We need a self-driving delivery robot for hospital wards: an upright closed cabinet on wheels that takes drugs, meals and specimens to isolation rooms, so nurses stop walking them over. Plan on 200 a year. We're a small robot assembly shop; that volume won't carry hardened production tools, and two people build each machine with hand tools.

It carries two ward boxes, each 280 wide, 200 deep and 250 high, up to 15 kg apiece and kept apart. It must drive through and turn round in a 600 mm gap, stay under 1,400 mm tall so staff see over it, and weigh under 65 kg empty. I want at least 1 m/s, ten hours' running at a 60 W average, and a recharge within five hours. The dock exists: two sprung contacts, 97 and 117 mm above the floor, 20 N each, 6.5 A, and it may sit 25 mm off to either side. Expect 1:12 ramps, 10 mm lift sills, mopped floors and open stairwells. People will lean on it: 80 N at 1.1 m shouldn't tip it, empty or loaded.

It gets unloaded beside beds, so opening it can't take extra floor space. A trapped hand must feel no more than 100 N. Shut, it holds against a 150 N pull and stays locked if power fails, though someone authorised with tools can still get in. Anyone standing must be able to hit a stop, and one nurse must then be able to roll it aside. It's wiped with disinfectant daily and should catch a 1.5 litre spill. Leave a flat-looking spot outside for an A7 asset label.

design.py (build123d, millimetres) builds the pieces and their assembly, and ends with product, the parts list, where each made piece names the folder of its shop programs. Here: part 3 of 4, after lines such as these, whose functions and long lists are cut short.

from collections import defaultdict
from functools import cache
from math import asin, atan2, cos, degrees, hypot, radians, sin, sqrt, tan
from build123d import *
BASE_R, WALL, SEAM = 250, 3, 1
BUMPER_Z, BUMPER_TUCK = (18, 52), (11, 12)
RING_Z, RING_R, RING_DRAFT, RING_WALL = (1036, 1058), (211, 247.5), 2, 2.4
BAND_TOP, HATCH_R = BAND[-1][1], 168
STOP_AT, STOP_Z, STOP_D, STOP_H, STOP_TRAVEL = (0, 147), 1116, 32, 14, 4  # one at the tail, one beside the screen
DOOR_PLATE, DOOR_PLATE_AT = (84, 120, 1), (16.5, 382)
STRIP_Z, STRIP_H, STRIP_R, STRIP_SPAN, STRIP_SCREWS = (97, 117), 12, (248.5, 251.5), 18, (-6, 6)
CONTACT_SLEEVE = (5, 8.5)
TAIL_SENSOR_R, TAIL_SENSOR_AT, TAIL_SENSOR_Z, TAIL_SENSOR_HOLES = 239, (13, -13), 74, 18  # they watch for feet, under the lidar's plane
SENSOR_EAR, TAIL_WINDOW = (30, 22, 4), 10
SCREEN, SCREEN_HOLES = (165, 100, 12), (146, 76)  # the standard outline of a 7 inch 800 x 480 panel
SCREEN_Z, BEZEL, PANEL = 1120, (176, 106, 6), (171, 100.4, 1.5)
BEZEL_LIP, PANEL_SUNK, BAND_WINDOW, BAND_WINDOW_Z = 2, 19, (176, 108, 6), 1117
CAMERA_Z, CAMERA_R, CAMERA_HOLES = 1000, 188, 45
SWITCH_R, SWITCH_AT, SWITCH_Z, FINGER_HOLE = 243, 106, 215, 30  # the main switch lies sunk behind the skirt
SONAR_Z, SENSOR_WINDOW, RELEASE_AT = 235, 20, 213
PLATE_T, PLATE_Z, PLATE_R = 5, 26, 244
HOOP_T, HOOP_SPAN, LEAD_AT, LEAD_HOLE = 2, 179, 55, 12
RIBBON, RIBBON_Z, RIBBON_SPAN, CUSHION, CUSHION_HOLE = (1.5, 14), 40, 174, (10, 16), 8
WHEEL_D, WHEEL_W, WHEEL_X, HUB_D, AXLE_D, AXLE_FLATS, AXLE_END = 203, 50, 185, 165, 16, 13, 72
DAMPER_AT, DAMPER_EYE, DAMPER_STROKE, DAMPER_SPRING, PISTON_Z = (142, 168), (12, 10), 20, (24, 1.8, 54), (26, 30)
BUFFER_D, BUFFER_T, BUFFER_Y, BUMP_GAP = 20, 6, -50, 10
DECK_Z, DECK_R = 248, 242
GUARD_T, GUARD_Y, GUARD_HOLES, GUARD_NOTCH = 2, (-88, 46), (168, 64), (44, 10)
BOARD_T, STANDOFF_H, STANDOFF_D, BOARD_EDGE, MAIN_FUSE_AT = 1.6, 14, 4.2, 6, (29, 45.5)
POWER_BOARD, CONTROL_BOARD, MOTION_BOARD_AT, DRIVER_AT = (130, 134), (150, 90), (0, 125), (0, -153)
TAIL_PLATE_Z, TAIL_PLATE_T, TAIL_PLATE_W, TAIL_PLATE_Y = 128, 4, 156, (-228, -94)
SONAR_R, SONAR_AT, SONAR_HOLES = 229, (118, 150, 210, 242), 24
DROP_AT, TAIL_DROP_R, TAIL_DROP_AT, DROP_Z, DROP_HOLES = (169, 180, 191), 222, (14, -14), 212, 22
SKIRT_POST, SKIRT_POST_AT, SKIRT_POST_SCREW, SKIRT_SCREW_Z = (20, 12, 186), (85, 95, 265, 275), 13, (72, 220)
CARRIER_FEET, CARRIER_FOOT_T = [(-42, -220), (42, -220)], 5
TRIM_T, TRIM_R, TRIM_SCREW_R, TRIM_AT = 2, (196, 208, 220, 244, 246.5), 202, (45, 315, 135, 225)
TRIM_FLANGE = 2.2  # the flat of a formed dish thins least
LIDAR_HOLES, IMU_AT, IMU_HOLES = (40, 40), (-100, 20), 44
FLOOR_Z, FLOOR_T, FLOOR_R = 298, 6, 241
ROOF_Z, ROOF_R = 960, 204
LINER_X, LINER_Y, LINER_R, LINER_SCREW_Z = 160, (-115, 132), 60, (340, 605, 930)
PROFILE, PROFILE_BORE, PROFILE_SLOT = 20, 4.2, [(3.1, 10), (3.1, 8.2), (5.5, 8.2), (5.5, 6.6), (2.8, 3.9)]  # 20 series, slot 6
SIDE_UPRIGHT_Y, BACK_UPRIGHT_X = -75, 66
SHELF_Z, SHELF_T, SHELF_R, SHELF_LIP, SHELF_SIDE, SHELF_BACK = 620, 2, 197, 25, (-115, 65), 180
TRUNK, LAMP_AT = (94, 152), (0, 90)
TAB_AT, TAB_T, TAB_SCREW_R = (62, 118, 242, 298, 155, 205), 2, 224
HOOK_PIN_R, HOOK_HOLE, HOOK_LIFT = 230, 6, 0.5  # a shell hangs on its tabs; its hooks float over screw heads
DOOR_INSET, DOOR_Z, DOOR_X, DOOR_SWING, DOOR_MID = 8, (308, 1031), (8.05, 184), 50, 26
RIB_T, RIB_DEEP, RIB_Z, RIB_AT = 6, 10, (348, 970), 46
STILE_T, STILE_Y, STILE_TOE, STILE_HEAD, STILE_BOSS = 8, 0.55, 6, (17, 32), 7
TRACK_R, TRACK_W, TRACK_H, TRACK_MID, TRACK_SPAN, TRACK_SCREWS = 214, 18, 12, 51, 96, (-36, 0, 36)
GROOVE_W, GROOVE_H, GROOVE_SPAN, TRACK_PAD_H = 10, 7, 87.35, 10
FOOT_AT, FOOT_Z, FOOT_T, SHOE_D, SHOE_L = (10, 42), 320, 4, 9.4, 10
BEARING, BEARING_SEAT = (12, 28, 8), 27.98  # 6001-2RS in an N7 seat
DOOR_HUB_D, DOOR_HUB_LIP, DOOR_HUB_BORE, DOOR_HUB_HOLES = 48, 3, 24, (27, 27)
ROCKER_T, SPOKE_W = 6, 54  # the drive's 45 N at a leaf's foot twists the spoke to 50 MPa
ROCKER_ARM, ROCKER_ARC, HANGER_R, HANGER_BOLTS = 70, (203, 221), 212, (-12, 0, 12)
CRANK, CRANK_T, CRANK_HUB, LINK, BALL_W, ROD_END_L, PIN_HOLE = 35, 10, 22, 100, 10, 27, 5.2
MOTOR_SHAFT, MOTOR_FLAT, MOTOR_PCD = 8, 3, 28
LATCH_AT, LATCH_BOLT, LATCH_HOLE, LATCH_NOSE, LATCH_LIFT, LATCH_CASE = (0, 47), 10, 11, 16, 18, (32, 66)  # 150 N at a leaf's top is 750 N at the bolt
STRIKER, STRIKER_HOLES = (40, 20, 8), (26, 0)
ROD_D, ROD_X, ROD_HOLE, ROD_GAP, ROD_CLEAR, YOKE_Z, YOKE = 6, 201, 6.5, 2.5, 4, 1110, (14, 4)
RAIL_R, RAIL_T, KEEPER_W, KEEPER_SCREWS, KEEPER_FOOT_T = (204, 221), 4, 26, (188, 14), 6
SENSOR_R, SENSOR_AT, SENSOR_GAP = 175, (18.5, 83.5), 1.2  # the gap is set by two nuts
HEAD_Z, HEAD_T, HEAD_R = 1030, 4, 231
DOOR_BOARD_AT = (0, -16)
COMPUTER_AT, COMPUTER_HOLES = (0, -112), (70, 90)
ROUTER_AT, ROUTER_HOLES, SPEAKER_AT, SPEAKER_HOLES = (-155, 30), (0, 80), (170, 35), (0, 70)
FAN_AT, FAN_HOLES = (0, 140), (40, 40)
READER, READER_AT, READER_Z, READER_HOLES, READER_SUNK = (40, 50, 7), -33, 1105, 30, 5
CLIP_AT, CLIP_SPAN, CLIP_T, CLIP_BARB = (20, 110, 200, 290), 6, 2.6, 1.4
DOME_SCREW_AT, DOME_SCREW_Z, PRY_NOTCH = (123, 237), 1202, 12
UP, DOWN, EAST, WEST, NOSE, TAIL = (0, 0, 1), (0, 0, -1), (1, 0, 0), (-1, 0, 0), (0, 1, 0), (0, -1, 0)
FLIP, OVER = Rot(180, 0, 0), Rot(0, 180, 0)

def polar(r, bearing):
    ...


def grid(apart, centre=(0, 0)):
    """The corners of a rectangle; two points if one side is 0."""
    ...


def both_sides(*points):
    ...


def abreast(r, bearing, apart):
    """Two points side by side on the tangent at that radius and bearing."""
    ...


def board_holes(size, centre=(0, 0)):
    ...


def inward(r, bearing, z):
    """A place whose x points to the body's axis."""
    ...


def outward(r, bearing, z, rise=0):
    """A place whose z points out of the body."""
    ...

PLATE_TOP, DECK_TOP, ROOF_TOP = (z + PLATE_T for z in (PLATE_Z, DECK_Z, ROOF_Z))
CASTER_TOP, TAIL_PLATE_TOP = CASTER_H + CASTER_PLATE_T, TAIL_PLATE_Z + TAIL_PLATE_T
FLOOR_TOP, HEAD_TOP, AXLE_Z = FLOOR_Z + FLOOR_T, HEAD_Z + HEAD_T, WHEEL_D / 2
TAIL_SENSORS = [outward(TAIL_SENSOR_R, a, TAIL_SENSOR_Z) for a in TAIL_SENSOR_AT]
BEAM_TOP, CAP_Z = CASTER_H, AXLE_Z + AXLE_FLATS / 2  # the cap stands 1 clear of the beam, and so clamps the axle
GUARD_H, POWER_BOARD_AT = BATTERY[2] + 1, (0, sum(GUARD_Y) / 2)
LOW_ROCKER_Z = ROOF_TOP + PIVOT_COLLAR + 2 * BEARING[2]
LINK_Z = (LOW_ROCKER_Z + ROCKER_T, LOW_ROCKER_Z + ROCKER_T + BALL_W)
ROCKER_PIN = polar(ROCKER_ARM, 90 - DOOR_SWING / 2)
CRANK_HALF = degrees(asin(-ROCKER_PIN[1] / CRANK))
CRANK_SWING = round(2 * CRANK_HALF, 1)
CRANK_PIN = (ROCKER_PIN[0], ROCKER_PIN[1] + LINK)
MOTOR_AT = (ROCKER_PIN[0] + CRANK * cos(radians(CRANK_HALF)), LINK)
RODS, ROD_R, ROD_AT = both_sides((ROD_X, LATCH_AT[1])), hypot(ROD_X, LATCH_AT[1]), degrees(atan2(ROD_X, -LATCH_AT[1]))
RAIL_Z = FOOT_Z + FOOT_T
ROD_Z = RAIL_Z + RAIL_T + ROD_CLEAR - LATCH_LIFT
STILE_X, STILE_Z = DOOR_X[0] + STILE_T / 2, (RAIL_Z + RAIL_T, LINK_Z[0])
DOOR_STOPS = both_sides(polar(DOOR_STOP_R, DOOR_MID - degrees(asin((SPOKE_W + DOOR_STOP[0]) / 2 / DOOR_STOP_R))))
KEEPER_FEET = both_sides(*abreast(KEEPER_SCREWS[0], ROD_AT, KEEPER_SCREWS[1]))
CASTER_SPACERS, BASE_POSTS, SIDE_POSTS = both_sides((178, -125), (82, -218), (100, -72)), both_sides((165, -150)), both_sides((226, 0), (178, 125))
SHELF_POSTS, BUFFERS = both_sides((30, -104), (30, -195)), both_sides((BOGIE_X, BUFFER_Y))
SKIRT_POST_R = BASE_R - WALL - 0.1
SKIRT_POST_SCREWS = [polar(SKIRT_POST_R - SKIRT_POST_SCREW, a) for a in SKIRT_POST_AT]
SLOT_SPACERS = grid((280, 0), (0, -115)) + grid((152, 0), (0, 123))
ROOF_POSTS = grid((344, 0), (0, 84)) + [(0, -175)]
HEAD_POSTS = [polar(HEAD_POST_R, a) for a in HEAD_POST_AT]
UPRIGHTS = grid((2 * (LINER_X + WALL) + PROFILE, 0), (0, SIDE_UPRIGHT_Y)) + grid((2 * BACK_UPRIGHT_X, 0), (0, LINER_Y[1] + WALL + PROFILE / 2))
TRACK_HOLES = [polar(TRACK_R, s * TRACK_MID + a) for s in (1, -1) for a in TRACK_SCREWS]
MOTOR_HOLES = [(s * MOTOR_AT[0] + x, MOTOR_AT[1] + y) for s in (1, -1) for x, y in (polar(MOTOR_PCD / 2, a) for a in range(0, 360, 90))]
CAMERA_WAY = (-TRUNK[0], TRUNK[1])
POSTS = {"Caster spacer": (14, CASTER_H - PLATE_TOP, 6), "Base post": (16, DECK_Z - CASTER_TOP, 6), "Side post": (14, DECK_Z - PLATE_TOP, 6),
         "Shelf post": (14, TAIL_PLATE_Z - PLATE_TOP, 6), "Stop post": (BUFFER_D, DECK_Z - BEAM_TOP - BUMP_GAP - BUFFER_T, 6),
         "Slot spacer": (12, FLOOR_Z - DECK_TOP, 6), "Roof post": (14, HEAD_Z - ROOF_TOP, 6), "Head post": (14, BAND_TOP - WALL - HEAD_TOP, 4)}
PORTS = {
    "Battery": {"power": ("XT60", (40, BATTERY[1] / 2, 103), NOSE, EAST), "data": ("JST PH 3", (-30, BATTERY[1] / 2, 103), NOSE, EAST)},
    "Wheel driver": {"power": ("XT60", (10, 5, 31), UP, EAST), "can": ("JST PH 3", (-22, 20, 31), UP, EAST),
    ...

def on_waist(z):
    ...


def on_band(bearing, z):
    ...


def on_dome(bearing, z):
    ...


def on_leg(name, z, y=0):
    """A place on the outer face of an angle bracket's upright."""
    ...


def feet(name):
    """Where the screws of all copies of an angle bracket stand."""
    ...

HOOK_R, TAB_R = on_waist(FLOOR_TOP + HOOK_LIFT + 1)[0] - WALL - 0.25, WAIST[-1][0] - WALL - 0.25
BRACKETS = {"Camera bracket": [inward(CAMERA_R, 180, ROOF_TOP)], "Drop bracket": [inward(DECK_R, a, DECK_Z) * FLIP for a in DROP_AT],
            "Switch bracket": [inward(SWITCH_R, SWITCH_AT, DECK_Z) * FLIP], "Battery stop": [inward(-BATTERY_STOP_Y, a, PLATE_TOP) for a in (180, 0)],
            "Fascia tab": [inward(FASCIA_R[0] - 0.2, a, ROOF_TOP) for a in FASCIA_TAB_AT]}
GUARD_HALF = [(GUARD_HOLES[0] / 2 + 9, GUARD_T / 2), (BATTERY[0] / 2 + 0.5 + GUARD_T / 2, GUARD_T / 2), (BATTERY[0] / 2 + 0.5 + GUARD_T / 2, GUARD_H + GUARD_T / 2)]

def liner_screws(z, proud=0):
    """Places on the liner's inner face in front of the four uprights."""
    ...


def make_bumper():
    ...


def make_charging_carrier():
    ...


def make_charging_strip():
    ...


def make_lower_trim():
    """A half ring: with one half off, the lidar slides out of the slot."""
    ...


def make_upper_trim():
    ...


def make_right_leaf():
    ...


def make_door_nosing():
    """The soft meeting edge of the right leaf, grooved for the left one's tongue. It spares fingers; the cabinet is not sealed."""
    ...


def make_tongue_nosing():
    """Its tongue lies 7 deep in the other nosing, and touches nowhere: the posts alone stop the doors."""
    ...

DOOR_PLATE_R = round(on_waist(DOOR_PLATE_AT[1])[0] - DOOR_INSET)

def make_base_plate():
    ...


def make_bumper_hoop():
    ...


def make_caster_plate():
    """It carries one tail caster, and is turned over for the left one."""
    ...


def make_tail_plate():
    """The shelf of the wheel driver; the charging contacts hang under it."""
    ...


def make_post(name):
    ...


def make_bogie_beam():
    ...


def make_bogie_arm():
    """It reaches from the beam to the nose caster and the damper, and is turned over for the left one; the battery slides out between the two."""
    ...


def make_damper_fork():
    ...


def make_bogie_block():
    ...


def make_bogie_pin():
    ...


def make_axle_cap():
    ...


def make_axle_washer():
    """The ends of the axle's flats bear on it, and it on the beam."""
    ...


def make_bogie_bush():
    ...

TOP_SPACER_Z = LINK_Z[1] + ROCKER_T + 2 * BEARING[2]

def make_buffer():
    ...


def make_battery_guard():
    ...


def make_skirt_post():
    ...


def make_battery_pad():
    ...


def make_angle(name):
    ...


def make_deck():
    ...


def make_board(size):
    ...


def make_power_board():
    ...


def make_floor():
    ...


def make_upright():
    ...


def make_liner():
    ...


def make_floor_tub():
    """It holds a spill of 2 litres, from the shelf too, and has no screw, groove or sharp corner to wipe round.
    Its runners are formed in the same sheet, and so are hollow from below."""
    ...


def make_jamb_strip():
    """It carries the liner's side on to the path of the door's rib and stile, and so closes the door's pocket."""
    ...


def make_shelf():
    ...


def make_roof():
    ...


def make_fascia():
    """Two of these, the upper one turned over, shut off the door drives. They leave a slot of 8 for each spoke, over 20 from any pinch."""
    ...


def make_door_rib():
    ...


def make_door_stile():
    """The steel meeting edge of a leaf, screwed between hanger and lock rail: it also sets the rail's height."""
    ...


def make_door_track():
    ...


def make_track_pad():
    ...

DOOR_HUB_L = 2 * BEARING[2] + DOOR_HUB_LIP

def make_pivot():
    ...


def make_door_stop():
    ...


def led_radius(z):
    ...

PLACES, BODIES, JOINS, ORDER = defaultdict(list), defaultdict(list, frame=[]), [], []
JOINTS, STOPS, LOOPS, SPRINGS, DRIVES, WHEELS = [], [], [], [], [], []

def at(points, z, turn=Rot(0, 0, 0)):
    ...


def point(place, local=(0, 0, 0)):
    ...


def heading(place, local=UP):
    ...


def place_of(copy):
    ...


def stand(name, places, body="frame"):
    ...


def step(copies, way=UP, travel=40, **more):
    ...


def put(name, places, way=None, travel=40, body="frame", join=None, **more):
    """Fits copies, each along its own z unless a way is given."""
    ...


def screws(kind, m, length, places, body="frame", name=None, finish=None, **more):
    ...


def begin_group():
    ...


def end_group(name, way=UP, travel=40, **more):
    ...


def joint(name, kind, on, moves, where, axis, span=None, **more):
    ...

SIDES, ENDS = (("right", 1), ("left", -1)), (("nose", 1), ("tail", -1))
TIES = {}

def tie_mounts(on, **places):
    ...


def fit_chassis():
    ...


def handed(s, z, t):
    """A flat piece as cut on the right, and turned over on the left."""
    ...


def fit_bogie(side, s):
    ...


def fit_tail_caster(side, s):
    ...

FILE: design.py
def fit_battery_stop(k):
    place = BRACKETS["Battery stop"][k]
    begin_group()
    stop, = put("Battery stop", [place])
    put("Battery pad", [place * on_leg("Battery stop", 18)], join=(stop, "glue"))
    end_group(f"battery stop {k + 1}", path=[[5 * v for v in heading(place, EAST)], [0, 0, 8], [30 * v for v in heading(place, EAST)], [0, 0, 230]])
    screws("Button", 5, 8, at(feet("Battery stop")[2 * k:2 * k + 2], PLATE_TOP + TAB_T))


def fit_battery():
    """With the nose skirt and the nose stop off, the pack is drawn forward by its handle and lifted over the bumper."""
    lid = PLATE_TOP + GUARD_H
    begin_group()
    put("Battery guard", [Pos(0, 0, PLATE_TOP)])
    put("Standoff", at(board_holes(POWER_BOARD, POWER_BOARD_AT), lid), DOWN, 150, join=("Battery guard-1", "press"))
    tie_mounts("Battery guard-1", **{f"{side}_wheel": Pos(s * (GUARD_HALF[1][0] + GUARD_T / 2), -55, lid - 14) * Rot(0, 90 * s, 0) for side, s in SIDES})
    end_group("battery guard", travel=230)
    screws("Button", 5, 8, at(grid(GUARD_HOLES), PLATE_TOP + GUARD_T))
    fit_battery_stop(0)
    put("Battery", [Pos(0, 0, PLATE_TOP)], path=[[0, 139, 0], [0, 0, BUMPER_Z[1] + 2 - PLATE_TOP], [0, 210, 0]])
    fit_battery_stop(1)
    put("Power board", at([POWER_BOARD_AT], lid + STANDOFF_H), travel=160)
    screws("Button", 3, 6, at(board_holes(POWER_BOARD, POWER_BOARD_AT), lid + STANDOFF_H + BOARD_T))


def fit_base_electrics():
    put("Drop sensor", [inward(TAIL_DROP_R, a, PLATE_TOP) for a in TAIL_DROP_AT])
    screws("Button", 3, 6, at([p for a in TAIL_DROP_AT for p in abreast(TAIL_DROP_R, a, DROP_HOLES)], PLATE_TOP + 2))
    # Each contact screw is drawn tight on metal only: strip, sleeve, washer, nut. The carrier lies captive between them.
    studs = lambda r, ring=0: [outward(r - ring * (a < 0), a, z) * FLIP for z in STRIP_Z for a in STRIP_SCREWS]
    washer = STRIP_R[0] - CONTACT_SLEEVE[1] - 0.02
    begin_group()
    put("Charging carrier", [Pos(0, 0, 0)])
    put("Charging strip", [Pos(0, 0, z) for z in STRIP_Z], TAIL)
    screws("Sunk", 3, 20, [outward(STRIP_R[1], a, z) for z in STRIP_Z for a in STRIP_SCREWS], finish="brass")
    put("Contact sleeve", studs(washer + CONTACT_SLEEVE[1]), travel=20)
    put("Washer M3", studs(washer), travel=10)
    put("Nut M3", studs(washer - 0.5), travel=10)
    put("Lock nut M3", studs(washer - 2.9, ring=0.8), travel=10)  # on the first screw of each strip, a ring terminal lies between the two nuts
    for seat in TAIL_SENSORS:
        put("Tail sensor", [seat], heading(seat, DOWN), 15)
        screws("Button", 3, 10, [seat * p for p in at(grid((TAIL_SENSOR_HOLES, 0)), SENSOR_EAR[2])])
    put("Tail plate", [Pos(0, 0, TAIL_PLATE_Z)])
    screws("Button", 4, 10, at(CARRIER_FEET, TAIL_PLATE_Z - CARRIER_FOOT_T, FLIP))
    put("Standoff", at(board_holes(CONTROL_BOARD, DRIVER_AT), TAIL_PLATE_Z), DOWN, join=("Tail plate-1", "press"))
    end_group("tail shelf", travel=170)
    screws("Button", 6, 16, at(SHELF_POSTS, TAIL_PLATE_TOP))
    put("Wheel driver", at([DRIVER_AT], TAIL_PLATE_Z + STANDOFF_H), travel=120)
    screws("Button", 3, 6, at(board_holes(CONTROL_BOARD, DRIVER_AT), TAIL_PLATE_Z + STANDOFF_H + 2))

def fit_deck():
    put("Side post", at(SIDE_POSTS, PLATE_TOP), travel=230)
    screws("Button", 6, 16, at(SIDE_POSTS, PLATE_Z, FLIP))
    begin_group()
    put("Deck", [Pos(0, 0, DECK_Z)])
    put("Standoff", at(board_holes(CONTROL_BOARD, MOTION_BOARD_AT), DECK_TOP, FLIP), UP, join=("Deck-1", "press"))
    for p in BUFFERS:
        post, = put("Stop post", at([p], DECK_Z, FLIP))
        put("Buffer", at([p], BEAM_TOP + BUMP_GAP), DOWN, join=(post, "glue"))
    screws("Button", 6, 16, at(BUFFERS, DECK_TOP))
    for bearing, bracket in zip(DROP_AT, BRACKETS["Drop bracket"]):
        face = bracket * on_leg("Drop bracket", DECK_Z - DROP_Z)
        begin_group()
        put("Drop bracket", [bracket])
        put("Drop sensor", [face * Pos(0, 0, -TAB_T) * FLIP * Rot(0, 0, 90)], travel=10)
        screws("Button", 3, 10, [face * p for p in at(grid((DROP_HOLES, 0)), 0)])
        put("Lock nut M3", [face * p for p in at(grid((DROP_HOLES, 0)), -TAB_T - 2, FLIP)], travel=8)
        end_group(f"drop sensor at {bearing}", DOWN)
    put("Switch bracket", BRACKETS["Switch bracket"])
    screws("Button", 4, 6, at(feet("Drop bracket") + feet("Switch bracket"), DECK_Z - TAB_T, FLIP))
    switch = outward(SWITCH_R, SWITCH_AT, SWITCH_Z)
    put("Main switch", [switch])
    put("Panel nut", [switch * Pos(0, 0, -TAB_T) * FLIP])
    put("Skirt post", [inward(SKIRT_POST_R, a, DECK_Z) for a in SKIRT_POST_AT], DOWN)
    screws("Button", 6, 16, at(SKIRT_POST_SCREWS, DECK_TOP))
    put("Sonar", [inward(SONAR_R, a, DECK_Z) for a in SONAR_AT], DOWN)
    screws("Button", 3, 10, at([p for a in SONAR_AT for p in abreast(SONAR_R, a, SONAR_HOLES)], DECK_TOP))
    put("Inertial unit", [Pos(*IMU_AT, DECK_Z) * FLIP])
    screws("Button", 3, 6, at(grid((IMU_HOLES, 0), IMU_AT), DECK_Z - 2, FLIP))
    put("Lidar", [Pos(0, 0, DECK_TOP)])
    screws("Button", 3, 10, at(grid(LIDAR_HOLES), DECK_Z, FLIP))
    put("Slot spacer", at(SLOT_SPACERS, DECK_TOP))
    screws("Button", 6, 16, at(SLOT_SPACERS, DECK_Z, FLIP))
    put("Grommet", at([TRUNK], DECK_TOP), join=("Deck-1", "press"))
    put("Motion board", at([MOTION_BOARD_AT], DECK_TOP - STANDOFF_H, OVER))
    screws("Button", 3, 6, at(board_holes(CONTROL_BOARD, MOTION_BOARD_AT), DECK_TOP - STANDOFF_H - BOARD_T, FLIP))
    tie_mounts("Deck-1", lidar=Pos(88, 80, DECK_TOP) * Rot(0, 0, -20), trunk=Pos(92, 62, DECK_Z) * FLIP, link=Pos(-40, 36, DECK_Z) * FLIP,
               charging=Pos(-24, -110, DECK_Z) * FLIP, switch=Pos(136, 36, DECK_Z) * Rot(0, 0, SWITCH_AT) * FLIP,
               **{f"bumper_{k}": Pos(112, y, DECK_Z) * FLIP for k, y in enumerate((-10, -95))},
               **{f"{side}_tail_{k}": Pos(s * 66, y, DECK_Z) * FLIP for side, s in SIDES for k, y in enumerate((-32, -177))},
               **{f"{side}_sonar": Pos(s * 140, 100, DECK_Z) * Rot(0, 0, 90) * FLIP for side, s in SIDES})
    end_group("deck", travel=200)
    screws("Button", 6, 16, at(BASE_POSTS + SIDE_POSTS + both_sides(DAMPER_AT), DECK_TOP))
    put("Lower trim", [Pos(0, 0, DECK_TOP) * Rot(0, 0, turn) for turn in (0, 180)], travel=60)
    screws("Button", 4, 8, at([polar(TRIM_SCREW_R, a) for a in TRIM_AT], DECK_TOP + TRIM_FLANGE), name="Trim screw", finish="blackened steel")


def fit_fascia(name, place, tabs):
    begin_group()
    fascia, = put("Fascia", [place])
    put("Fascia tab", [tabs * tab for tab in BRACKETS["Fascia tab"]], NOSE, join=(fascia, "glue"))
    end_group(name, heading(place))
    screws("Button", 4, 6, [tabs * p for p in at(feet("Fascia tab"), ROOF_TOP + TAB_T)])


def fit_cabinet():
    begin_group()
    put("Floor", [Pos(0, 0, FLOOR_Z)])
    screws("Cap", 3, 5, at([polar(HOOK_PIN_R, a) for a in TAB_AT], FLOOR_TOP))  # their heads locate the shells' hooks
    put("Grommet", at([TRUNK], FLOOR_TOP), join=("Floor-1", "press"))
    put("Upper trim", [Pos(0, 0, FLOOR_Z - TRIM_T)], DOWN, join=("Floor-1", "glue"))  # elastic transfer tape
    for _, s in SIDES:
        track, = put("Door track", [Pos(0, 0, FLOOR_TOP + TRACK_H) * Rot(0, 0, s * TRACK_MID)])
        put("Track pad", at([polar(TRACK_R, s * (TRACK_MID + GROOVE_SPAN / 2))], FLOOR_TOP + TRACK_H - TRACK_PAD_H), join=(track, "press"))
    screws("Sunk", 3, 10, at(TRACK_HOLES, FLOOR_TOP + TRACK_H - GROOVE_H))
    put("Upright", at(UPRIGHTS, FLOOR_TOP))
    screws("Button", 5, 16, at(UPRIGHTS, FLOOR_Z, FLIP))
    end_group("cabinet frame")
    screws("Sunk", 6, 16, at(SLOT_SPACERS, FLOOR_TOP))
    for z in LINER_SCREW_Z:
        put("Slot nut", liner_screws(z, -WALL - PROFILE / 2 + PROFILE_SLOT[1][1]), UP, ROOF_Z - z + 10)
    tie_mounts("Upright-3", **{f"trunk_{k}": Plane((BACK_UPRIGHT_X + PROFILE / 2, UPRIGHTS[2][1], 370 + 135 * k), NOSE, EAST).location for k in range(5)})
    put("Liner", [Pos(0, 0, FLOOR_TOP)], UP, 680)
    put("Floor tub", [Pos(0, 0, FLOOR_TOP)], UP, 680, join=("Floor-1", "glue"))  # bedded in silicone, with a bead between its rim and the liner
    screws("Button", 4, 8, liner_screws(LINER_SCREW_Z[0]) + liner_screws(LINER_SCREW_Z[2]))
    put("Shelf", [Pos(0, 0, SHELF_Z)], TAIL, 380)
    screws("Button", 4, 10, liner_screws(LINER_SCREW_Z[1], SHELF_T))
    begin_group()
    put("Roof", [Pos(0, 0, ROOF_Z)])
    put("Pivot", [Pos(0, 0, ROOF_TOP)])
    put("Roof post", at(ROOF_POSTS, ROOF_TOP))
    screws("Button", 6, 16, at(ROOF_POSTS + [(0, 0)], ROOF_Z, FLIP))
    put("Door stop", at(DOOR_STOPS, ROOF_TOP))
    put("Washer M6", at(DOOR_STOPS, ROOF_Z, FLIP))
    screws("Button", 6, 16, at(DOOR_STOPS, ROOF_Z - 2, FLIP))
    fit_fascia("lower fascia", Pos(0, 0, 0), Pos(0, 0, 0))
    put("Lamp", at([LAMP_AT], ROOF_Z), DOWN)
    screws("Button", 3, 8, at(grid((50, 0), LAMP_AT), ROOF_Z - 3, FLIP))
    put("Grommet", at([TRUNK], ROOF_TOP), join=("Roof-1", "press"))
    put("Camera bracket", BRACKETS["Camera bracket"])
    screws("Button", 4, 8, at(feet("Camera bracket"), ROOF_TOP + TAB_T))
    camera = BRACKETS["Camera bracket"][0] * on_leg("Camera bracket", CAMERA_Z - ROOF_TOP)
    put("Depth camera", [camera])
    screws("Button", 3, 6, [camera * p for p in at(grid((CAMERA_HOLES, 0)), -TAB_T, FLIP)])
    end_group("roof")
    screws("Button", 5, 16, at(UPRIGHTS, ROOF_TOP))


def fit_door(side, s):
    """The right rocker lies under the links; the left one is the same piece turned over, above them."""
    door, edgewise = f"{side} door", Rot(0, 0, -90) * Rot(90, 0, 0)
    rocker = handed(s, LOW_ROCKER_Z if s > 0 else LINK_Z[1], ROCKER_T)
    bolts, (low, high) = [polar(HANGER_R, s * DOOR_MID + a) for a in HANGER_BOLTS], ((LOW_ROCKER_Z, LINK_Z[1]) if s > 0 else (LINK_Z[0], LINK_Z[1] + ROCKER_T))
    begin_group()
    leaf, = put(f"{side.title()} leaf", [Pos(0, 0, 0)], body=door)
    bonded = {"way": NOSE, "body": door, "join": (leaf, "glue")}
    put("Door rib", [Rot(0, 0, s * RIB_AT) * edgewise], **bonded)
    stile, = put("Door stile", [Pos(s * STILE_X, STILE_Y, 0) * edgewise], **bonded)  # with an elastic adhesive
    nosing, = put("Door nosing" if s > 0 else "Tongue nosing", [Pos(s * DOOR_X[0], 0.1, 0) * edgewise], **bonded | {"way": (-s, 0, 0)})
    JOINS.append([nosing, stile, "glue"])
    put("Door hanger", [Rot(0, 0, s * DOOR_MID)], **bonded)
    screws("Cap", 4, 16, [Pos(s * STILE_X, STILE_Y - HANGER_R, LINK_Z[1])], door)
    put("Door foot", [Rot(0, 0, s * a) for a in FOOT_AT], **bonded)
    shoes = put("Door shoe", at([polar(TRACK_R, s * a) for a in FOOT_AT], FOOT_Z, FLIP), body=door)
    put("Lock rail", [handed(s, RAIL_Z, RAIL_T)], NOSE, body=door)
    screws("Cap", 4, 16, at([polar(TRACK_R, s * a) for a in FOOT_AT], RAIL_Z + RAIL_T), door)
    screws("Button", 4, 16, [Pos(s * STILE_X, STILE_Y - TRACK_R, STILE_Z[0] + STILE_TOE)], door)
    put("Lock nut M4", [Pos(s * STILE_X, STILE_Y - TRACK_R, RAIL_Z) * FLIP], travel=10, body=door)
    spoke, = put("Rocker", [rocker], NOSE, body=door)
    screws("Cap", 4, 25, at(bolts, high), door)
    put("Lock nut M4", at(bolts, low, FLIP), travel=10, body=door)
    begin_group()
    hub, = put("Door hub", [rocker * Pos(0, 0, -DOOR_HUB_L)], body=door)
    for k in (2, 1):
        seat = [rocker * Pos(0, 0, -k * BEARING[2])]
        rings = stand("Bearing outer", seat, door) + stand("Bearing inner", seat)
        step(rings, heading(rocker))
        JOINS.append([rings[0], hub, "press"])
    end_group(f"{side} door hub", heading(rocker, DOWN))
    screws("Button", 4, 12, [rocker * p for p in at(grid(DOOR_HUB_HOLES), ROCKER_T)], door)
    if s > 0:
        put("Striker", at([LATCH_AT], LINK_Z[0]), body=door)
        screws("Button", 4, 12, at(grid(STRIKER_HOLES, LATCH_AT), LOW_ROCKER_Z, FLIP), door)
        r, rise = on_waist(DOOR_PLATE_AT[1])
        put("Door plate", [outward(r - DOOR_INSET + 0.15, *DOOR_PLATE_AT, rise) * Rot(-90, 0, 0) * Pos(0, DOOR_PLATE_R, 0)], **bonded | {"way": TAIL})
    end_group(door, turn={"at": [0, 0, 0], "axis": [0, 0, s], "angle": 3}, path=[[0, 0, 70], [0, -260, 0]])  # it is hung ajar
    put("Middle spacer" if s > 0 else "Top spacer", [Pos(0, 0, LOW_ROCKER_Z if s > 0 else TOP_SPACER_Z)], travel=50)
    keeper = inward(ROD_R, s * ROD_AT, FLOOR_TOP)
    put("Rod keeper", [keeper], heading(keeper, (0, -s, 0)), 15)
    screws("Button", 4, 12, at([p for p in KEEPER_FEET if p[0] * s > 0], FLOOR_TOP + KEEPER_FOOT_T), path=[[0, 0, 50], [100 * s, 0, 0]])
    put("Jamb strip", [Plane.YZ.offset(s * (LINER_X + 1.5 * WALL) - WALL / 2).location], join=("Liner-1", "glue"), path=[[0, 13, 0], [100 * s, 0, 0]])
    STOPS.append({"joint": door, "at": DOOR_SWING, "between": [shoes[1], f"Track pad-{1 + (s < 0)}"]})
    STOPS.append({"joint": door, "at": 0, "between": [spoke, f"Door stop-{1 + (s < 0)}"]})
    joint(door, "hinge", "frame", door, point(rocker, (0, 0, -BEARING[2])), (0, 0, s), (0, DOOR_SWING), after={"latch": LATCH_LIFT})


def fit_link(side, s):
    door, crank, link, z = f"{side} door", f"{side} crank", f"{side} link", sum(LINK_Z) / 2
    x, y = s * ROCKER_PIN[0], ROCKER_PIN[1]
    begin_group()
    put("Link rod", [Pos(x, y + LINK / 2 + 33, z) * Rot(-90, 0, 0)], body=link)
    for end, body, way in ((Pos(x, y, z), door, TAIL), (Pos(x, y + LINK, z) * Rot(0, 0, 180), crank, NOSE)):
        put("Thin nut M5", [end * Pos(0, ROD_END_L, 0) * Rot(-90, 0, 0)], way, body=link)
        step(stand("Rod end", [end], link) + stand("Rod end ball", [end], body), way)
    end_group(link, (s, 0, 0), 60)
    screws("Cap", 5, 25, [Pos(x, y, LINK_Z[1] + ROCKER_T * (s < 0))], door)
    put("Lock nut M5", [Pos(x, y, LINK_Z[0] - ROCKER_T * (s > 0)) * FLIP], travel=12, body=door)
    joint(crank, "hinge", "frame", crank, (s * MOTOR_AT[0], MOTOR_AT[1], HEAD_TOP), (0, 0, -s), (0, CRANK_SWING), after={"latch": LATCH_LIFT})
    joint(link, "hinge", door, link, (x, y, z), UP)  # both ends are ball joints that work in one plane
    LOOPS.append({"between": [link, crank], "at": [x, y + LINK, z], "axis": list(UP)})


def fit_head_plate():
    begin_group()
    put("Head plate", [Pos(0, 0, HEAD_Z)])
    put("Standoff", at(board_holes(CONTROL_BOARD, DOOR_BOARD_AT), HEAD_Z), DOWN, join=("Head plate-1", "press"))
    put("Grommet", at([TRUNK, CAMERA_WAY, LAMP_AT], HEAD_TOP), join=("Head plate-1", "press"))
    put("Head post", at(HEAD_POSTS, HEAD_TOP))
    screws("Button", 4, 12, at(HEAD_POSTS, HEAD_Z, FLIP))
    cranks = {side: Pos(s * MOTOR_AT[0], MOTOR_AT[1]) * Rot(0, 0, 270 - s * (90 - CRANK_HALF)) for side, s in SIDES}
    for side, s in SIDES:
        motor = stand("Door motor", [Pos(s * MOTOR_AT[0], MOTOR_AT[1], HEAD_TOP)]) + stand("Door motor shaft", [cranks[side] * Pos(0, 0, HEAD_TOP)], f"{side} crank")
        step(motor)
        DRIVES.append({"joint": f"{side} crank", "by": motor, "rated": 2, "peak": 3, "speed": 60})
    screws("Button", 3, 10, at(MOTOR_HOLES, HEAD_Z, FLIP))
    for side, s in SIDES:
        put("Crank", [cranks[side] * Pos(0, 0, LINK_Z[1])], DOWN, body=f"{side} crank")
        screws("Set", 4, 8, [cranks[side] * Pos(-MOTOR_FLAT - 8, 0, LINK_Z[1] + CRANK_T / 2) * Rot(0, -90, 0)], f"{side} crank")
        spots = [polar(SENSOR_R, s * a) for a in SENSOR_AT]
        put("Door switch", at(spots, (LINK_Z[0] if s > 0 else LINK_Z[1] + ROCKER_T) + SENSOR_GAP), travel=50)
        put("Thin nut M8", at(spots, HEAD_TOP) + at(spots, HEAD_Z, FLIP))
    latch = stand("Latch", at([LATCH_AT], HEAD_TOP)) + stand("Latch bolt", at([LATCH_AT], HEAD_TOP), "latch bolt")
    step(latch)
    put("Thin nut M16", at([LATCH_AT], HEAD_Z, FLIP))
    joint("latch", "slide", "frame", "latch bolt", (*LATCH_AT, HEAD_TOP), UP, (0, LATCH_LIFT))
    STOPS.extend({"joint": "latch", "at": end, "between": latch} for end in (0, LATCH_LIFT))
    DRIVES.append({"joint": "latch", "by": latch, "rated": 11, "peak": 16, "speed": 100})  # the coil only lifts, for half a second; weight and spring drop the bolt
    fit_fascia("upper fascia", Pos(0, 0, sum(LINK_Z)) * OVER, Pos(0, 0, ROOF_TOP + HEAD_Z) * OVER)
    end_group("head plate", travel=60)
    screws("Button", 6, 16, at(ROOF_POSTS + [(0, 0)], HEAD_TOP))
    for side, s in SIDES:
        screws("Cap", 5, 30, [Pos(s * CRANK_PIN[0], CRANK_PIN[1], LINK_Z[1] + CRANK_T)], f"{side} crank")
        put("Lock nut M5", [Pos(s * CRANK_PIN[0], CRANK_PIN[1], LINK_Z[0]) * FLIP], travel=12, body=f"{side} crank")


def fit_head_electrics():
    put("Door board", at([DOOR_BOARD_AT], HEAD_Z + STANDOFF_H), travel=150)
    screws("Button", 3, 6, at(board_holes(CONTROL_BOARD, DOOR_BOARD_AT), HEAD_Z + STANDOFF_H + BOARD_T))
    for name, spot, apart in (("Computer", COMPUTER_AT, COMPUTER_HOLES), ("Router", ROUTER_AT, ROUTER_HOLES), ("Speaker", SPEAKER_AT, SPEAKER_HOLES)):
        put(name, at([spot], HEAD_TOP), travel=150)
        screws("Button", 4, 6, at(grid(apart, spot), HEAD_TOP + 2))
    put("Fan", at([FAN_AT], HEAD_TOP))
    screws("Cap", 3, 20, at(grid(FAN_HOLES, FAN_AT), HEAD_TOP + 15))
    tie_mounts("Head plate-1", **{f"{side}_switch": Pos(s * 122, -90, HEAD_TOP) for side, s in SIDES}, **{f"{side}_usb": Pos(s * 116, 47, HEAD_TOP) for side, s in SIDES},
               **{f"{side}_motor": Pos(s * 72, 47, HEAD_TOP) for side, s in SIDES}, screen=Pos(-94, 40, HEAD_TOP), release=Pos(-54, 66, HEAD_TOP), ring=Pos(-42, 120, HEAD_TOP))


def fit_lock():
    put("Lock rod", at(RODS, ROD_Z), travel=YOKE_Z - ROD_Z, body="latch bolt")
    put("Lock yoke", at([LATCH_AT], YOKE_Z), travel=80, body="latch bolt")
    screws("Button", 3, 10, at(RODS, YOKE_Z + YOKE[1]), "latch bolt")
    screws("Button", 5, 12, at([LATCH_AT], YOKE_Z + YOKE[1]), "latch bolt")


def fit_skin():
    for name, bearing, tabs in (("Side shell", 90, TAB_AT[:2]), ("Side shell", 270, TAB_AT[2:4]), ("Nose shell", 180, TAB_AT[4:])):
        begin_group()
        shell, = put(name, [Rot(0, 0, bearing)])
        inside = heading(inward(0, bearing, 0), EAST)
        put("Shell hook", [inward(HOOK_R, a, FLOOR_TOP + HOOK_LIFT) for a in tabs], inside, join=(shell, "glue"))
        put("Shell tab", [inward(TAB_R, a, HEAD_TOP + TAB_T) * FLIP for a in tabs], inside, join=(shell, "glue"))
        end_group(f"shell at {bearing}", path=[[0, 0, 4.5], [-150 * v for v in inside]])
    put("Light ring", [Pos(0, 0, 0)], travel=160)
    screws("Button", 4, 10, at([polar(TAB_SCREW_R, a) for a in TAB_AT], RING_Z[0] + RING_WALL))
    put("LED strip", [Pos(0, 0, 0)], travel=160, join=("Light ring-1", "glue"))
    fit_lock()
    begin_group()
    put("Head band", [Pos(0, 0, 0)])
    window = on_band(180, SCREEN_Z)
    glass = window * Pos(0, 0, -PANEL_SUNK - PANEL[2])
    put("Screen bezel", [window], join=("Head band-1", "glue"))
    put("Screen", [glass])
    screws("Button", 3, 8, [glass * p for p in at(grid(SCREEN_HOLES), -SCREEN[2] - WALL, FLIP)])
    put("Screen panel", [glass], join=("Screen bezel-1", "glue"))
    for name, bearing in zip(("stop button", "nose stop button"), STOP_AT):
        stop = on_band(bearing, STOP_Z)
        button = stand("Stop switch", [stop]) + stand("Stop button", [stop], name)
        step(button, heading(stop), 50)
        put("Panel nut", [stop * Pos(0, 0, -WALL - 0.4) * FLIP], travel=45)
        joint(name, "slide", "frame", name, point(stop), heading(stop, DOWN), (0, STOP_TRAVEL), holds_by=button)  # it latches in, and a twist frees it
        STOPS.extend({"joint": name, "at": end, "between": button} for end in (0, STOP_TRAVEL))
    release, badge = on_band(RELEASE_AT, STOP_Z), on_band(READER_AT, READER_Z)
    put("Release switch", [release])
    put("Panel nut", [release * Pos(0, 0, -WALL - 0.4) * FLIP])
    begin_group()
    put("Reader bracket", [badge], join=("Head band-1", "glue"))
    reader = badge * Pos(0, 0, -READER_SUNK - READER[2])
    put("Badge reader", [reader])
    screws("Button", 3, 8, [reader * p for p in at(grid((0, READER_HOLES)), -WALL, FLIP)])
    end_group("badge reader", heading(badge, DOWN))
    for a in DOME_SCREW_AT:
        block, = put("Dome block", [Rot(0, 0, a)], join=("Head band-1", "glue"))
        put("Insert M4", [on_dome(a, DOME_SCREW_Z) * Pos(0, 0, -WALL - 0.1)], join=(block, "press"))
    end_group("head band", travel=160)
    screws("Button", 4, 12, at(HEAD_POSTS, BAND_TOP))
    put("Dome seal", [Pos(0, 0, BAND_TOP)], join=("Head band-1", "glue"))
    begin_group()
    clips = put("Dome clip", [Rot(0, 0, a) for a in CLIP_AT], join=("Dome-1", "glue"))  # they stand in a bonding jig
    put("Dome", [Pos(0, 0, 0)], travel=60)
    JOINS.extend([clip, "Head band-1", "snap"] for clip in clips)
    end_group("dome")
    screws("Button", 4, 10, [on_dome(a, DOME_SCREW_Z) * Pos(0, 0, 0.05) for a in DOME_SCREW_AT], name="Dome screw", finish="stainless steel")  # pin-hex heads: they guard the lock's yoke
    put("Nose skirt", [Rot(0, 0, 180)], NOSE, 260)
    put("Tail skirt", [Pos(0, 0, 0)], TAIL, 260)
    screws("Button", 4, 10, [outward(BASE_R, a, z) for a in SKIRT_POST_AT for z in SKIRT_SCREW_Z], name="Skirt screw", finish="white paint")


def lay_out():
    fit_chassis()
    for fit in (fit_bogie, fit_tail_caster):
        for side in SIDES:
            fit(*side)
    fit_battery()
    fit_base_electrics()
    fit_deck()
    fit_cabinet()
    for fit in (fit_door, fit_link):
        for side in SIDES:
            fit(*side)
    fit_head_plate()
    fit_head_electrics()
    fit_skin()


def copies(name, piece):
    return [place * piece for place in PLACES[name]]


# Sockets of the three boards: kind, and the nets from pin 1 on.
# In the base the three-pole bus leads are XH and the drop sensors' leads PH, so that neither fits the other's socket.
VOLTS = 25.6
TRUNK_NETS = ("Micro-Fit", "VSYS GND VDOOR GND STOP_A STOP_B CAN_H CAN_L VRELEASE RELEASE")
LINK_NETS = ("XH", "VSYS GND CAN_H CAN_L BAT_SENSE MID_SENSE DRIVE_SENSE DOCK_SENSE ENABLE_A ENABLE_B PRECHARGE BRAKES_OFF +5V DROP_1 DROP_2")
CONNECTORS = {
    "Power board": {"J1": ("XT60 male", "GND VBAT"), "J2": ("XT30 female", "VFUSED VSYS"), "J3": ("XT60 female", "GND VDRIVE"), "J4": TRUNK_NETS, "J5": ("XT30 male", "GND VDOCK"),
                    "J6": LINK_NETS, "J7": ("PH", "+5V GND DROP_1"), "J8": ("PH", "+5V GND DROP_2"), "J9": ("XH", "CAN_H CAN_L GND"),
                    "J10": ("XH", "BRAKE_P BRAKE_N"), "J11": ("XH", "BRAKE_P BRAKE_N")},
    "Motion board": {"J1": LINK_NETS} | {f"J{k}": ("PH", "+5V GND BUS_A BUS_B") for k in (2, 3, 4, 5, 6, 13, 14)} | {f"J{4 + k}": ("PH", f"+5V GND DROP_{k}") for k in (3, 4, 5)}
    | {"J10": ("PH", "BUMP_NOSE GND"), "J11": ("PH", "BUMP_TAIL GND"), "J12": ("XH", "BUS_A BUS_B GND")},
    "Door board": {"J1": TRUNK_NETS, "J2": ("PH", "RIGHT_M1 RIGHT_M2 +3V3 GND RIGHT_A RIGHT_B"), "J3": ("PH", "LEFT_M1 LEFT_M2 +3V3 GND LEFT_A LEFT_B"),
                   "J4": ("XH", "+12V GND RIGHT_SHUT"), "J5": ("XH", "+12V GND RIGHT_OPEN"), "J6": ("XH", "+12V GND LEFT_SHUT"), "J7": ("XH", "+12V GND LEFT_OPEN"),
                   "J8": ("XH", "VSYS LATCH GND LOCKED"), "J9": ("PH", "+12V LAMP"), "J10": ("PH", "+12V FAN"), "J11": ("PH", "+12V RING"),
                   "J12": ("XH", "VSYS STOP_A VSYS STOP_B"), "J13": ("XH", "VSYS GND CAN_H CAN_L"), "J14": ("PH", "+5V GND READER_RX READER_TX"), "J15": ("XH", "VRELEASE RELEASE")},
}


# Rails
#   VBAT      battery, 22 to 29.2 V; the dock charges it at 6.5 A through a 10 A fuse and diodes
#   VDRIVE    30 A fuse, then both 30 A stop relays, precharged through 10 ohm: the wheel driver, 20 A at rating and 30 A at peak;
#             it is set to give each motor 20 A at most, for 3 s
#   VDOOR     3 A fuse, then a relay of its own that the stop buttons feed: the two door bridges
#   VSYS      4 A fuse, then the main switch; stays on after a stop: boards, computer, latch, and through the stop buttons the relay coils and brakes
#   VRELEASE  1 A fuse straight from the battery: frees the brakes while the release button is held, whether the robot is stopped or off;
#             the computer shuts down with a tenth of the charge left for this
#   +12V      1 A converter on the door board: lamp, fan, light ring, door switches
#   +5V       1 A converters on the motion and door boards: sonars, tail and drop sensors, inertial unit, badge reader; +3V3 from it: processors, door encoders
#   USB 5 V   from the computer: lidar, depth camera, screen, router
# Loads and inputs
#   Hub motors, their encoders and Hall sensors: wheel driver; their brakes: power board J10, J11; harnesses Right wheel and Left wheel
#   Door motors and encoders: door board J2, J3. Door switches: J4 to J7. Latch and its contact J8, lamp J9, fan J10, light ring J11, release button J15
#   Stop buttons, in series: door board J12, down the trunk to one stop relay for each pair of contacts, and to the doors' relay
#   Bumpers: motion board J10, J11; a pressed ribbon or an open lead drops both relays and applies the brakes without the processor.
#             To back off, the processor may mute the pressed ribbon alone, for 3 s at a time; the mute ends as the ribbon comes free
#   Sonars, inertial unit, the battery's gauge and tail sensors: motion board J2 to J6, J12 to J14. Drop sensors: motion board J7 to J9, and at the tail power board J7, J8
#   The lidar, the depth camera and the tail sensors stop the robot short of obstacles and find the dock; the bumper serves below 0.1 m/s
COLOURS = {"GND": "black", "CAN_H": "yellow", "CAN_L": "green", "BUS_A": "white", "BUS_B": "blue", "VDOOR": "orange"}


def on_board(name, ref):
    return {"board": f"{name} board-1", "ref": ref, "keyed": f"label {ref}"}


def on_unit(copy, by, where, out, row=EAST, **more):
    place = place_of(copy)
    return {"on": copy, "by": by, "at": point(place, where), "out": heading(place, out), "row": heading(place, row)} | more


def on_port(copy, port):
    return on_unit(copy, *PORTS[copy.rpartition("-")[0]][port])


def tie(name, bundle):
    place = place_of(TIES[name])
    return {"tie": TIES[name], "at": point(place, (0, 0, 5.3 + bundle / 2)), "along": heading(place, NOSE)}


def wires(nets, size, amps, a="a", b="b"):
    colour = lambda k, net: COLOURS.get(net, "red" if net[0] in "+V" else ("brown", "violet", "grey", "white", "blue")[k % 5])
    return [[net, f"{a}.{k}", f"{b}.{k}", f"{size} {colour(k, net)}", amps if k < 3 or net[0] in "+VG" else 0.05] for k, net in enumerate(nets.split(), 1)]


def lead(name, after, board, ref, far, size, amps, *via, cover="twisted", **holds):
    """All pins of a board's socket, one to one to the far end."""
    return {"name": name, "after": after, "ends": {"a": on_board(board, ref), "b": far}, "holds": holds, "runs": [{"via": ["a", *via, "b"], "cover": cover}],
            "wires": wires(CONNECTORS[f"{board} board"][ref][1], size, amps)}


def screened(harness, kind, d):
    """The same lead as one screened cable."""
    cores = [[net, a[2:], b[2:], size.split()[-1], amps] for net, a, b, size, amps in harness.pop("wires")]
    return harness | {"runs": [run["via"] for run in harness["runs"]], "cables": [{"kind": f"{kind} screened cable", "d": d, "from": "a", "to": "b", "cores": cores}]}


def usb(name, after, port, far, *via, **holds):
    return {"name": name, "after": after, "ends": {"a": on_port("Computer-1", port), "b": far}, "holds": holds, "runs": [["a", *via, "b"]],
            "cables": [{"kind": "USB cable", "d": 3.5, "from": "a", "to": "b", "amps": 0.6}]}


def post_tie(copy, z, toward, bundle):
    """A tie round a post, with the bundle on one side of it."""
    side = Vector(toward).normalized() * (POSTS[copy.rpartition("-")[0]][0] / 2 + 0.3 + bundle / 2)
    return {"tie": copy, "at": [*point(place_of(copy), tuple(side))[:2], z], "along": UP}


def wheel_harness(side, s):
    motor = on_unit(f"Wheel stator-{1 + (s < 0)}", "lead", (0, 0, -AXLE_END), DOWN, pitch=1)
    signals = ("+5V", "red"), ("GND", "black"), ("A", "white"), ("B", "grey"), ("HALL_U", "yellow"), ("HALL_V", "green"), ("HALL_W", "blue")
    late = {"fitted_in_place": True}  # the housings go on once the lead has passed the axle's washer and nut
    return {"name": f"{side.title()} wheel", "after": "Wheel driver-1",
            "ends": {"motor": motor, "phases": on_port("Wheel driver-1", f"{side} phases") | late, "signals": on_port("Wheel driver-1", f"{side} signals") | late,
                     "brake": on_board("Power", f"J{10 + (s < 0)}") | late},
            "holds": {"guard": tie(f"{side}_wheel", 8)},
            "runs": [{"via": ["motor", 100, [s * 92, 2, 106], [s * 83, -16, 128], "guard"], "cover": "braid"},
                     ["guard", 140, [s * 80, -92, 165], [s * 62, -116, 205], "phases"], ["guard", 170, [s * 88, -110, 160], [s * 66, -160, 198], "signals"],
                     ["guard", 130 + 15 * s, [s * 74, -84, 150], [s * 66, -92, 190], "brake"]],
            "wires": [[net, f"motor.{k}", f"phases.{k}", f"AWG16 silicone {colour}", 8] for k, (net, colour) in enumerate((("U", "yellow"), ("V", "green"), ("W", "blue")), 1)]
            + [[net, f"motor.{k + 3}", f"signals.{k}", f"AWG26 flex {colour}", 0.05] for k, (net, colour) in enumerate(signals, 1)]
            + [[net, f"motor.{k + 10}", f"brake.{k}", f"AWG22 flex {colour}", 0.2] for k, (net, colour) in enumerate((("BRAKE_P", "brown"), ("BRAKE_N", "violet")), 1)]}

def base_harnesses():
    base, deck, stub = "Wheel driver-1", "@deck", outward(PLATE_R - 0.2, LEAD_AT, RIBBON_Z)
    ribbon = lambda k: on_unit(f"Bumper switch-{k}", "lead", point(stub), heading(stub, DOWN), UP)
    charging = {"name": "Charging", "after": base,
                "ends": {"a": on_board("Power", "J5"), "minus": on_unit("Nut M3-1", "ring M3", (0, 0, 2.4), EAST, UP), "plus": on_unit("Nut M3-3", "ring M3", (0, 0, 2.4), TAIL, UP)},
                "holds": {"deck": tie("charging", 6.5) | {"after": deck}, "fork": {"at": [-14, -214, 190], "along": [0, -0.7, -0.7]}},
                "runs": [{"via": ["a", 165, [-24, -20, 222], "deck", 125, "fork"], "cover": "braid"}, ["fork", 115, [4, -235, 135], "minus"], ["fork", 70, "plus"]],
                "wires": [["GND", "a.1", "minus.1", "AWG16 silicone black", 6.5], ["VDOCK", "a.2", "plus.1", "AWG16 silicone red", 6.5]]}
    return [
        *(wheel_harness(*side) for side in SIDES), charging,
        lead("Battery lead", base, "Power", "J1", on_port("Battery-1", "power"), "AWG12 silicone", 21, 180, [44, 62, 210], [42, 132, 170]),
        lead("Driver supply", base, "Power", "J3", on_port("Wheel driver-1", "power"), "AWG12 silicone", 20, 120, [28, -113, 222]),
        lead("Driver bus", base, "Power", "J9", on_port("Wheel driver-1", "can"), "AWG26", 0.05, 85, [-21, -108, 198]),
        lead("Main switch", deck, "Power", "J2", on_unit("Main switch-1", "spade 6.3", (0, 0, -36), DOWN, pitch=11), "AWG18 silicone", 3, 160, [40, 14, 208], [95, 26, 212], "deck", 65,
             cover="sleeve", deck=tie("switch", 5)),
        *(lead(f"Drop sensor {k}", base, "Power", f"J{6 + k}", on_port(f"Drop sensor-{k}", "out"), "AWG26", 0.02, 285, [s * 32, -120, 196], [s * 34, -200, 184], [s * 58, -233, 135], [s * 52, -210, 100], "post", 45,
               cover="sleeve", post=post_tie(f"Shelf post-{2 * k}", 80, (s, -1, 0), 3)) for k, (_, s) in enumerate(SIDES, 1)),
        lead("Link", deck, "Power", "J6", on_board("Motion", "J1"), "AWG22", 0.2, 100, "deck", 95, [-34, 66, 205], cover="braid", deck=tie("link", 8)),
        lead("Battery gauge", deck, "Motion", "J12", on_port("Battery-1", "data"), "AWG26", 0.02, 145),
        lead("Nose bumper", deck, "Motion", "J10", ribbon(1), "AWG24", 0.01, 170, [-110, 134, 205], [-165, 140, 205], "upper", 100, "lower", 40,
             cover="sleeve", **{name: post_tie("Side post-4", z, (*polar(1, 180 + LEAD_AT), 0), 3) for name, z in (("upper", 165), ("lower", 68))}),
        lead("Tail bumper", deck, "Motion", "J11", ribbon(2), "AWG24", 0.01, 160, [85, 95, 208], [112, 45, 228], "front", 88, "back", 125, [135, -132, 232], [176, -136, 205], "upper", 110, [196, -140, 112], "lower", 40,
             cover="sleeve", front=tie("bumper_0", 3), back=tie("bumper_1", 3), upper=post_tie("Base post-1", 165, EAST, 3), lower=post_tie("Caster spacer-1", 68, (*polar(1, LEAD_AT), 0), 3)),
        *(screened(lead(f"Tail sensor {k}", deck, "Motion", f"J{12 + k}", on_port(f"Tail sensor-{k}", "bus"), "AWG26", 0.06,
                        150, [s * 60, 55, 200], "front", 146, "back", 185, [s * 62, -220, 205], [s * 56, -232, 130],
                        front=tie(f"{side}_tail_0", 4.4), back=tie(f"{side}_tail_1", 4.4)), "4x0.14", 4.4) for k, (side, s) in enumerate(SIDES, 1)),
        *(lead(f"Drop sensor {k}", deck, "Motion", f"J{4 + k}", on_port(f"Drop sensor-{k}", "out"), "AWG26", 0.02, 60) for k in (3, 4, 5)),
        *(lead(f"Sonar {k}", deck, "Motion", f"J{1 + k}", on_port(f"Sonar-{k}", "bus"), "AWG26", 0.02, 110, [s * 85, 116, 208], "deck", 55, deck=tie(f"{side}_sonar", 3))
          for k, (side, s) in zip((1, 4), SIDES)),
        *(lead(f"Sonar {k}", deck, "Motion", f"J{1 + k}", on_port(f"Sonar-{k}", "bus"), "AWG26", 0.02, 75) for k in (2, 3)),
        lead("Inertial unit", deck, "Motion", "J6", on_port("Inertial unit-1", "bus"), "AWG26", 0.04, 95),
    ]


def trunk_harness():
    last = {"after": TIES["ring"]}
    climb = ["t0", 137, "t1", 137, "t2", 137, "t3", 137, "t4"]
    return {"name": "Trunk", "after": "@deck",
            "ends": {"a": on_board("Power", "J4"), "b": on_board("Door", "J1") | last, "lidar": on_port("Lidar-1", "usb"), "usb": on_port("Computer-1", "lidar") | last},
            "holds": {f"t{k}": tie(f"trunk_{k}", 8.5) | {"after": "Liner-1"} for k in range(5)}
            | {"base": tie("trunk", 7.5), "deck": tie("lidar", 3.5), "plate": tie("right_usb", 3.5) | last,
               "slot": {"at": [*TRUNK, FLOOR_Z - 4], "along": UP}, "head": {"at": [*TRUNK, HEAD_TOP + 25], "along": UP}},
            "runs": [{"via": ["a", 180, [20, -6, 222], [80, 15, 234], "base", 160, [94, 128, 222], [*TRUNK, DECK_Z], "slot"], "cover": "braid"},
                     ["lidar", 100, [86, 24, 261], "deck", 95, [100, 125, 262], "slot"],
                     {"via": ["slot", 80, *climb, 160, [*TRUNK, ROOF_Z], [*TRUNK, HEAD_Z], "head"], "cover": "braid"},
                     {"via": ["head", 195, [72, 146, 1088], [44, 100, 1084], [44, 47, 1084], "b"], "cover": "braid"},
                     ["head", 155, [106, 132, 1092], [116, 85, 1060], "plate", 205, [135, -30, 1050], [135, -85, 1062], "usb"]],
            "wires": wires(TRUNK_NETS[1], "AWG20", 2.5), "cables": [{"kind": "USB cable", "d": 3.5, "from": "lidar", "to": "usb", "amps": 0.5}]}


def head_harnesses():
    head, band = TIES["ring"], "@head band"
    switch = lambda k: on_unit(f"Door switch-{k}", "lead", (0, 0, 50), UP)
    led_z = RING_Z[1] - 4
    return [
        *(lead(f"{side.title()} door motor", head, "Door", f"J{k + 1}", on_port(f"Door motor-{k}", "drive"), "AWG24", 0.8,
               75, [s * 66, 14, 1068], "plate", 135, [s * 72, 70, 1070], [s * 76, 76, 1125], cover="braid", plate=tie(f"{side}_motor", 5)) for k, (side, s) in enumerate(SIDES, 1)),
        *(lead(f"{side.title()} shut switch", head, "Door", f"J{k + 3}", switch(k), "AWG24", 0.02,
               95, [s * 95, -48, 1062], "plate", 145, [s * 105, -135, 1046], [s * 76, -162, 1075], cover="sleeve", plate=tie(f"{side}_switch", 3)) for k, (side, s) in zip((1, 3), SIDES)),
        *(lead(f"{side.title()} open switch", head, "Door", f"J{k + 3}", switch(k), "AWG24", 0.02, 150, [s * 120, -20, 1090], cover="sleeve") for k, (side, s) in zip((2, 4), SIDES)),
        lead("Latch", head, "Door", "J8", on_unit("Latch-1", "lead", (0, -LATCH_CASE[0] / 2, LATCH_CASE[1] - 14), TAIL), "AWG22", 1.5, 40),
        lead("Lamp", head, "Door", "J9", on_unit("Lamp-1", "lead", (0, 0, 8), UP), "AWG24", 0.2, 175, [-26, 50, 1068], [-10, 80, 1062], [*LAMP_AT, HEAD_Z]),
        lead("Fan", head, "Door", "J10", on_unit("Fan-1", "lead", (12, -25, 11), TAIL), "AWG24", 0.13, 115, [24, 50, 1068]),
        lead("Light ring", "LED strip-1", "Door", "J11", on_unit("LED strip-1", "lead", (*polar(led_radius(led_z) + 1.25, 205), led_z), UP), "AWG24", 0.42,
             115, [-40, 47, 1066], "plate", 105, [-78, 182, 1064], plate=tie("ring", 3)),
        lead("Computer supply", head, "Door", "J13", on_port("Computer-1", "power"), "AWG22", 1.2, 105, [66, -56, 1076], [95, -72, 1062]),
        lead("Badge reader", band, "Door", "J14", on_port("Badge reader-1", "bus"), "AWG26", 0.06, 225, [-66, -90, 1115], [-108, -165, 1148]),
        {"name": "Stop buttons", "after": band,  # each pole runs through both buttons, and under the lock's yoke to the nose
         "ends": {"a": on_board("Door", "J12"), "tail": on_unit("Stop switch-1", "solder", (0, 0, -40), DOWN, pitch=4),
                  "nose": on_unit("Stop switch-2", "solder", (0, 0, -40), DOWN, pitch=4)},
         "holds": {"fork": {"at": [-22, -50, 1098], "along": UP}},
         "runs": [{"via": ["a", 50, "fork"], "cover": "twisted"}, {"via": ["fork", 170, [-18, -90, 1110], "tail"], "cover": "twisted"},
                  {"via": ["fork", 280, [8, -10, 1104], [34, 47, 1098], [42, 100, 1104], [68, 132, 1106], "nose"], "cover": "twisted"}],
         "wires": [["VSYS", "a.1", "tail.1", "AWG22 red", 0.5], ["CHAIN_A", "tail.2", "nose.1", "AWG22 violet", 0.5], ["STOP_A", "a.2", "nose.2", "AWG22 grey", 0.5],
                   ["VSYS", "a.3", "tail.3", "AWG22 red", 0.5], ["CHAIN_B", "tail.4", "nose.3", "AWG22 white", 0.5], ["STOP_B", "a.4", "nose.4", "AWG22 blue", 0.5]]},
        lead("Release button", band, "Door", "J15", on_unit("Release switch-1", "solder", (0, 0, -24), DOWN, pitch=4), "AWG22", 0.4,
             65, [-54, 36, 1064], "plate", 185, [-56, 120, 1060], [-85, 150, 1100], plate=tie("release", 3.5)),
        {"name": "Speaker", "after": head, "ends": {"a": on_port("Computer-1", "speaker"), "b": on_port("Speaker-1", "in")},
         "runs": [{"via": ["a", 225, [115, -98, 1050], [152, -50, 1090], [166, 0, 1118], "b"], "cover": "twisted"}], "wires": wires("SOUND_P SOUND_N", "AWG24", 0.6)},
        usb("Router", head, "router", on_port("Router-1", "usb"), 170, [-122, -62, 1066], [-140, -30, 1108]),
        usb("Depth camera", head, "camera", on_port("Depth camera-1", "usb"), 180, [-112, -80, 1076], [-116, -10, 1048], "plate", 245, [-112, 110, 1072], [*CAMERA_WAY, HEAD_Z], [-98, 190, 995],
            plate=tie("left_usb", 3.5)),
        usb("Screen", band, "screen", on_port("Screen-1", "usb"), 210, [-108, -108, 1088], [-96, -60, 1085], "plate", 220, [-80, 72, 1050], [-40, 90, 1085], plate=tie("screen", 3.5)),
    ]


def harnesses():
    return [*base_harnesses(), trunk_harness(), *head_harnesses()]


if __name__ == "__main__":
    lay_out()
    assembly = Compound(children=[
        *copies("Base plate", make_base_plate()),  # Base plate
        *copies("Bumper hoop", make_bumper_hoop()),  # Bumper hoop
        *copies("Bumper", make_bumper()),  # Bumper
        *copies("Shelf post", make_post("Shelf post")),  # Shelf post
        *copies("Caster spacer", make_post("Caster spacer")),  # Caster spacer
        *copies("Stop post", make_post("Stop post")),  # Stop post
        *copies("Buffer", make_buffer()),  # Buffer
        *copies("Bogie beam", make_bogie_beam()),  # Bogie beam
        *copies("Bogie arm", make_bogie_arm()),  # Bogie arm
        *copies("Bogie block", make_bogie_block()),  # Bogie block
        *copies("Bogie pin", make_bogie_pin()),  # Bogie pin
        *copies("Bogie bush", make_bogie_bush()),  # Bogie bush
        *copies("Axle cap", make_axle_cap()),  # Axle cap
        *copies("Axle washer", make_axle_washer()),  # Axle washer
        *copies("Damper fork", make_damper_fork()),  # Damper fork
        *copies("Caster plate", make_caster_plate()),  # Caster plate
        *copies("Base post", make_post("Base post")),  # Base post
        *copies("Tail plate", make_tail_plate()),  # Tail plate
        *copies("Battery guard", make_battery_guard()),  # Battery guard
        *copies("Battery pad", make_battery_pad()),  # Battery pad
        *copies("Battery stop", make_angle("Battery stop")),  # Battery stop
        *copies("Switch bracket", make_angle("Switch bracket")),  # Switch bracket
        *copies("Drop bracket", make_angle("Drop bracket")),  # Drop bracket
        *copies("Power board", make_power_board()),  # Power board
        *copies("Motion board", make_board(CONTROL_BOARD)),  # Motion board
        *copies("Charging carrier", make_charging_carrier()),  # Charging carrier
        *copies("Charging strip", make_charging_strip()),  # Charging strip
        *copies("Side post", make_post("Side post")),  # Side post
        *copies("Deck", make_deck()),  # Deck
        *copies("Skirt post", make_skirt_post()),  # Skirt post
        *copies("Slot spacer", make_post("Slot spacer")),  # Slot spacer
        *copies("Lower trim", make_lower_trim()),  # Lower trim
        *copies("Floor", make_floor()),  # Floor
        *copies("Upper trim", make_upper_trim()),  # Upper trim
        *copies("Door track", make_door_track()),  # Door track
        *copies("Track pad", make_track_pad()),  # Track pad
        *copies("Upright", make_upright()),  # Upright
        *copies("Liner", make_liner()),  # Liner
        *copies("Floor tub", make_floor_tub()),  # Floor tub
        *copies("Jamb strip", make_jamb_strip()),  # Jamb strip
        *copies("Shelf", make_shelf()),  # Shelf
        *copies("Roof", make_roof()),  # Roof
        *copies("Pivot", make_pivot()),  # Pivot
        *copies("Roof post", make_post("Roof post")),  # Roof post
        *copies("Door stop", make_door_stop()),  # Door stop
        *copies("Fascia", make_fascia()),  # Fascia
        *copies("Fascia tab", make_angle("Fascia tab")),  # Fascia tab
        *copies("Camera bracket", make_angle("Camera bracket")),  # Camera bracket
        *copies("Right leaf", make_right_leaf()),  # Right leaf
        *copies("Door rib", make_door_rib()),  # Door rib
        *copies("Door stile", make_door_stile()),  # Door stile
        *copies("Door nosing", make_door_nosing()),  # Door nosing
        *copies("Tongue nosing", make_tongue_nosing()),  # Tongue nosing
